We sell to the crews who fit out server rooms and AV cabinets, and they keep asking for a decent black 10-32 rack screw. They're holding a heavy box with one hand and starting screws half blind with the other. Cross-threaded nuts and chewed-up screws are the two complaints I hear most. I want one screw for all of it, about 5 million a year, at no more than 10 cents each to make.

It has to fit what's already out there: 10-32 UNF class 2B tapped rails and cage nuts, on standard 19 inch posts where the closest holes are 12.7 mm apart. Equipment ears are 1.5 to 3 mm thick with slots 7 mm wide. In the deepest stack the nut's thread ends 12 mm behind the front of the ear. Cables run close behind the posts, so nothing should reach more than 20 mm behind that face. In front, keep it within 3.5 mm so cabinet doors and trims clear. Crews carry No. 2 cross-tip drivers (PH2), and I don't want to make them buy another tool.

They tighten to 3 N m, often with a power driver. The worst box we've been asked about is 20 kg, with its weight 250 mm behind the ears, hung on four screws in two rows 31.75 mm apart. It's all dry indoor use, but screws get undone and reused, so count on ten refits. They should still look black beside black panels.

# The design

**What the box and the driver ask of the screw**

The box puts 20 × 9.81 × 0.25 = 49 N m on its ears. Over rows 31.75 mm apart that is about 1,550 N, or 770 N for each screw of the pulled row. Tightening matters more. With a torque factor of 0.2, 3 N m on a 4.83 mm nominal thread gives 3 / (0.2 × 0.00483) = 3.1 kN of clamp. Power drivers scatter, so I size for 3.4 N m and 3.5 kN.

Four screws at 3.1 kN, with friction of 0.15, hold about 1,860 N against the box's weight of 196 N. The bearing face therefore needs no teeth, which would scrape the ear at every refit.

**A head that covers a 7 mm slot**

The thread can lie against one side of the slot. The far edge is then 3.5 + (7 − 4.76) / 2 = 4.62 mm from the screw's axis. An ordinary pan head, 9.5 mm across with a 0.5 mm rim radius, has a flat face reaching only 4.25 mm and misses that edge. A loose washer would cure it, but it is one more piece to buy and to drop behind a rack.

I choose a truss head 11.2 mm across. Its flat reaches 5.1 mm, so 0.48 mm still overlaps at the worst place. Heads in holes 12.7 mm apart keep 1.5 mm between them. The dome would crown at 3.2 mm, but the recess removes the crown and leaves about 3.0 mm standing in front of the ear.

**Starting straight without looking**

A plain chamfered end gives the hand nothing to feel and lets the screw lean. I put a plain pilot ahead of the thread, 3.7 mm in diameter and 4 mm long, with a 0.2 mm tip radius. The smallest class 2B bore is 3.96 mm, so the pilot slides in with 0.26 mm of clearance and draws a floating cage nut into line. It is also thinner than the 3.8 mm thread root, so the rolling dies clear it.

Threads cross when the screw leans by about one pitch over its diameter: atan(0.794 / 4.25) = 10.6 degrees. The widest class 2B bore, 4.17 mm, sets the pilot's length. A pilot of 1.8 mm would measure only sqrt(3.7² + 1.8²) = 4.11 mm from corner to corner, so it could tip there unless the cone behind it stopped it. At 4 mm the pilot leans until 3.7 cos a + 4 sin a = 4.17, which is 7.2 degrees, or about 7.6 with the tip's radius. The price is 2.2 mm more reach behind the posts and a later first turn of thread.

In a tapped rail thinner than about 3.3 mm, the rail's own thickness t sets the lean: 4.17 cos a − t sin a = 3.7 gives about 8.2 degrees at 3 mm. Below about 2.2 mm, the widest bores may still let it pass 10.6 degrees. These are sums on plain bores, so wide nuts and thin rails are to be tested.

Behind the pilot, a cone of 15 degrees a side lifts the blank to 4.25 mm. The thread starts on this cone and reaches full height in about one turn.

**Thread length for thin and thick ears**

The screw is 19.2 mm long under the head. Full thread runs to 14.2 mm, past the 12 mm that the deepest stack needs. At the other end, a plain neck of 1.5 pitches, or 1.19 mm, stops the thread inside even a 1.5 mm ear, so the head seats before the thread runs out. A 0.4 mm fillet joins neck and head. It is 5.05 mm across at the bearing face, so the 7 mm slot has room for it.

**A recess the header can sink in one hit**

The PH2 driver is given; how to form its socket is not. The standard form has wings whose ends slope with the driver, and headers commonly punch it in one blow. The header I plan for sinks only straight sockets, so this recess departs from the standard.

I give the wings upright ends and a flat floor 0.8 mm above the bearing face. Below them, a small double cone seats the driver's point. The wings span 4.7 mm and are 1.1 mm wide at the crown. At the mouth, the driver's edges come within about 0.12 mm of the rounded lips at the wings' ends, so the driver is guided at the top and at the point.

The draft is 2 degrees, which moves each wall 2.4 × tan 2° = 0.08 mm over the depth. The standard's 4 degrees would move it 0.17 mm, too far from what a straight socket gives. The corners between the wings are bevelled, 2.8 mm across opposite bevels, because fully round lobes would eat into the flanks that carry the torque.

Those flanks are the most heavily pressed faces. At 3.4 N m each of the four blades pushes with 3,400 / (4 × 1.75) = 490 N. The sloping blade touches about 0.8 mm² counted to sharp edges, and about 0.5 mm² once the rounded lips and corners are taken off. That is 600 to 1,000 MPa, and the steel chosen below yields at about 850, so drivers could chew this recess. It must become the full ISO 4757 H2 form, from a header tooled to punch it, perhaps at a higher price; its flank pressure has to be worked out and tested.

**Steel that survives the power driver**

Midway between pitch and root diameters the thread is 4.03 mm, or 12.7 mm². The clamp puts 3,500 / 12.7 = 275 MPa there. If half the torque reaches the thread, twist adds 16 × 1,700 / (π × 4.03³) = 132 MPa of shear. Together they make sqrt(275² + 3 × 132²) = 360 MPa. Soft screw steel breaks at about 410 MPa, which leaves nothing for reuse.

I take boron bolt steel 23MnB4, quenched and tempered to 32 HRC for a yield of about 850 MPa. It is soft enough to form as wire and hardens afterwards.

**Five million without chips**

Turning from 11.2 mm bar would cut away about four fifths of the metal. Cold heading uses nearly all of it, and with the cost aim that settles the process.

The header spreads a head to about 2.5 wire diameters. From 4.25 mm wire the head would need 11.2 / 4.25 = 2.64, so I start from 4.6 mm wire (2.43) and extrude the shank down. The first blow, in its own die, forms shank and pilot. In a second die, one blow gathers the head and the last finishes it with its recess. This asks for cones at the steps, a rounded rim and no undercuts.

Flat dies then roll the thread. The blank is the major diameter less 0.65 pitch: 4.76 − 0.52 = 4.24 mm, so 4.25. The neck keeps that size.

Hardening follows rolling, then tumbling, black oxide and oil. Plating 8 microns thick would add 32 microns to the pitch diameter and use up most of the 0.04 mm left in class 2A. Black oxide is about 1 micron.

**From wire to rack**

Nothing is bought in except wire, and nothing is assembled. In the rack, the crew clips in any cage nuts, holds the box up, enters each pilot, turns the screws a few turns by hand, lower ones first, and then tightens them all.

**Check against the brief**

- **Cost, 10 cents:** not costed. One piece, heading, rolling and a recess sunk by the header serve it. The price has to be worked out before release, with the full H2 recess in it.
- **10-32 class 2B nuts:** met by a class 2A thread, 4.76 mm major and 4.25 mm pitch diameter, where the class allows at most 4.80 and 4.29.
- **Holes 12.7 mm apart:** met, with an 11.2 mm head.
- **Slots of 7 mm:** met, with 0.48 mm of overlap at worst. A soft ear may be marked: beside a centred slot about 16 mm² of the flat bears, or 210 MPa at 3.5 kN. Aluminium ears are to be tried first.
- **Ears from 1.5 mm, nut thread ending at 12 mm:** met, with a 1.19 mm neck and full thread to 14.2 mm.
- **20 mm behind, 3.5 mm in front:** met, at 19.2 and about 3.0 mm.
- **20 kg box:** met on clamp, 3.1 kN against 770 N of pull per screw. Even 1 N m of tightening would give about 1 kN, so this does not hang on the recess bearing the full 3 N m.
- **3 N m:** missed. The thread has margin; the straight-walled recess does not. Its flanks may yield locally, and the steel between recess and shank is only about 12 mm² by estimate. The full recess is still to be worked out and tested.
- **PH2 driver:** to be tested. It fits, but this is not the full standard recess, and the driver can rock by an estimated 7 degrees. The H2 form must replace it before that test counts.
- **Cross-threading:** to be tested, above all in the widest nuts. By the sum, the 4 mm pilot holds the lean there to about 7.6 degrees, against the 10.6 at which threads cross. It is not assured in tapped rails thinner than about 2.2 mm. The buyer has still to say how thin the rails get; if thinner than that, the pilot must be thickened as far as the rolling dies allow, and the lean worked out again.
- **Ten refits:** not shown. By the flank sum this recess may not last, so it must be changed as above, then tested for recess wear and rubbed finish.
- **Black, dry indoor use:** met by the oiled black oxide, which is no protection outdoors.

**Chewed recesses are not cured yet**

The model that follows still has the straight-walled recess. That holds up its release, because it leaves one of the crews' two main complaints open. The pilot answers the other by calculation only, and in rails thinner than about 2.2 mm not even by that. Wide nuts and thin rails have still to be tried.

design.py (build123d, millimetres) builds the pieces and their assembly, and ends with product, the parts list, where each made piece names the folder of its shop programs. Its other words: bodies: what moves as one, the first standing still; order: each copy with the way it comes from, and how far; part_of: the larger machine; yearly: how many are made in a year; spec: the ratings, loads, sizes and flows of such a product; tools: tool points with their payload.

FILE: design.py
"""Black rack screw, No. 10-32, with truss head, cross recess and pilot point."""
from math import asin, atan2, cos, degrees, hypot, radians, sin, sqrt, tan

from build123d import *


INCH = 25.4

# Shank: No. 10-32 UNF-2A (ASME B1.1), right hand, for tapped EIA-310 rails and cage nuts
THREAD_D = 4.76  # class 2A: 4.65 to 4.80
PITCH = INCH / 32
BLANK_D = 4.25  # the neck, and the shank before it is rolled: the pitch diameter, 4.21 to 4.29 in class 2A
ROOT_D = 3.8  # class 2A: 3.88 at most
LENGTH = 19.2  # under the head, with the pilot; 20 is free behind the ear's face
NECK_L = 1.5 * PITCH  # the thread ends inside a 1.5 ear, so the head seats first
NECK_R = 0.4
CLAMP_N = 3500  # tension in the shank when tightened to 3.4 N m
HRC = 32  # quenched and tempered, for a yield of about 850 MPa

# Pilot point: slides into the 3.96 minor diameter of a class 2B nut, and squares the screw to it
PILOT_D = 3.7
PILOT_L = 4.0  # leans about 7.6 degrees in the widest 2B bore, 4.17, and more in rails under about 3.3 thick; threads cross at about 10.6
TIP_R = 0.2
LEAD_ANGLE = 15  # of the blank's cone behind the pilot, on which the thread runs out

# Truss head: under 12.7 across, the closest spacing of EIA-310 holes
HEAD_D = 11.2
HEAD_H = 3.2  # to the dome's crown, which the recess takes away
RIM_R = 0.5

# Cross recess for a No. 2 driver (ISO 8764 PH2); these sizes hold at the crown and narrow by the draft
RECESS_SPAN = 4.7
WING_W = 1.1
CORE_W = 2.8  # between the bevels of opposite lobes
DRAFT = 2  # ISO 4757 flanks have 4, more than the header's straight socket holds within its tolerance
WING_R = 0.2
LOBE_R = 0.3  # bevels instead of fully round lobes leave each blade 0.8 mm2 of flank
LIP_R = 0.2
WING_FLOOR = 0.8  # this header cannot slope the wings' ends: they guide the driver at the mouth and end on a floor
FLOOR_R = 0.1

# Seat for the driver's point, below the wings: the cones of ISO 4757 H2
SEAT_D = 2.29  # where the two cones meet
SEAT_Z = 0.5
SEAT_ANGLE = 26.5  # from the axis
POINT_ANGLE = 28  # from the flat
SEAT_TOP_D = SEAT_D + 2 * (WING_FLOOR - SEAT_Z) * tan(radians(SEAT_ANGLE))

# Heights along the axis, from the bearing face
PILOT_Z = PILOT_L - LENGTH
LEAD_Z = PILOT_Z + (ROOT_D - PILOT_D) / 2 / tan(radians(LEAD_ANGLE))  # the groove begins
THREAD_Z = PILOT_Z + (BLANK_D - PILOT_D) / 2 / tan(radians(LEAD_ANGLE))  # the crest is full
POINT_Z = SEAT_Z - SEAT_D / 2 * tan(radians(POINT_ANGLE))

# The dome runs tangent into the rim
RIM_X = HEAD_D / 2 - RIM_R
DOME_RISE = HEAD_H - 2 * RIM_R
DOME_R = RIM_R + (RIM_X**2 + DOME_RISE**2) / (2 * DOME_RISE)
DOME_FOOT = sqrt(HEAD_H * (2 * DOME_R - HEAD_H))

REST_ACROSS = RIM_X - (PILOT_D / 2 - TIP_R)
REST_ALONG = LENGTH - TIP_R + RIM_R
TILT = atan2(REST_ACROSS, REST_ALONG) + asin((RIM_R - TIP_R) / hypot(REST_ACROSS, REST_ALONG))
REST_Z = RIM_X * cos(TILT) + RIM_R * (1 - sin(TILT))
SPIN = 52
POSE = Pos(0, 0, REST_Z) * Rot(90 - degrees(TILT), 0, 0) * Rot(0, 0, SPIN)


def blank_section():
    """Half section of the headed blank: pilot, shank, head and the driver's seat."""
    with BuildSketch() as section:
        with BuildLine():
            Polyline((0, HEAD_H), (0, -LENGTH), (PILOT_D / 2, -LENGTH), (PILOT_D / 2, PILOT_Z),
                     (BLANK_D / 2, THREAD_Z), (BLANK_D / 2, 0), (DOME_FOOT, 0))
            RadiusArc((DOME_FOOT, 0), (0, HEAD_H), -DOME_R)
        make_face()
        for corner, radius in (((DOME_FOOT, 0), RIM_R), ((BLANK_D / 2, 0), NECK_R), ((PILOT_D / 2, -LENGTH), TIP_R)):
            fillet(section.vertices().sort_by_distance(corner)[0], radius)
        Polygon((0, POINT_Z), (SEAT_D / 2, SEAT_Z), (SEAT_TOP_D / 2, WING_FLOOR), (SEAT_TOP_D / 2, HEAD_H), (0, HEAD_H),
                align=None, mode=Mode.SUBTRACT)
    return section.face()


def cross_punch():
    """The four wings of the recess and the bevelled core between them."""
    with BuildPart() as punch:
        with BuildSketch(Plane.XY.offset(HEAD_H)) as cross:
            Rectangle(RECESS_SPAN, WING_W)
            Rectangle(WING_W, RECESS_SPAN)
            Rectangle(CORE_W, CORE_W, rotation=45)
            fillet(cross.vertices().group_by(SortBy.DISTANCE)[0], LOBE_R)
            fillet(cross.vertices().group_by(SortBy.DISTANCE)[-1], WING_R)
        extrude(amount=WING_FLOOR - HEAD_H, taper=DRAFT)
        fillet(punch.edges().group_by(Axis.Z)[0], FLOOR_R)
    return punch.part


def make_rack_screw():
    blank, punch = blank_section(), cross_punch()
    with BuildPart() as screw:
        with BuildSketch(Plane.XZ):
            add(blank)
            # Rolled thread, plain at its crests, which rise from the lead cone over one turn
            Polygon((ROOT_D / 2, LEAD_Z), (THREAD_D / 2, THREAD_Z), (THREAD_D / 2, -NECK_L), (ROOT_D / 2, -NECK_L), align=None)
        revolve(axis=Axis.Z)
        add(punch, mode=Mode.SUBTRACT)
        fillet(screw.edges(Select.NEW).filter_by_position(Axis.Z, HEAD_H / 2, HEAD_H), LIP_R)
    return screw.part


if __name__ == "__main__":
    assembly = Compound(children=[
        POSE * make_rack_screw(),  # Rack screw-1
    ])

product = {
    "name": "10-32 black rack screw",
    "yearly": 5000000,
    "part_of": "19 inch rack",
    "pieces": {"Rack screw": {"folder": "rack_screw", "material": "bolt steel 23MnB4", "finish": "blackened steel",
                              "threads": [{"male": True, "d": THREAD_D, "pitch": PITCH, "from": [0, 0, LEAD_Z], "to": [0, 0, -NECK_L]}]}},
    "bodies": {"screw": ["Rack screw-1"]},
    "order": [{"put": ["Rack screw-1"]}],
    "spec": {
        "size": [HEAD_D, LENGTH + HEAD_H, HEAD_D],
        "grams": 3.4,
        "mates": [["Rack screw-1", "10-32"]],
        # The screw is turned out along this line, not pulled, and is not captive
        "swap": {"pull": [0, -cos(TILT), sin(TILT)], "grip": "Rack screw-1", "tools": True},
        # The clamp force on the bearing face; the driver's torque acts with it and is left out here
        "loads": [{"on": "Rack screw-1", "newtons": CLAMP_N, "way": [0, -cos(TILT), sin(TILT)], "at": [0, 0, REST_Z]}],
    },
}
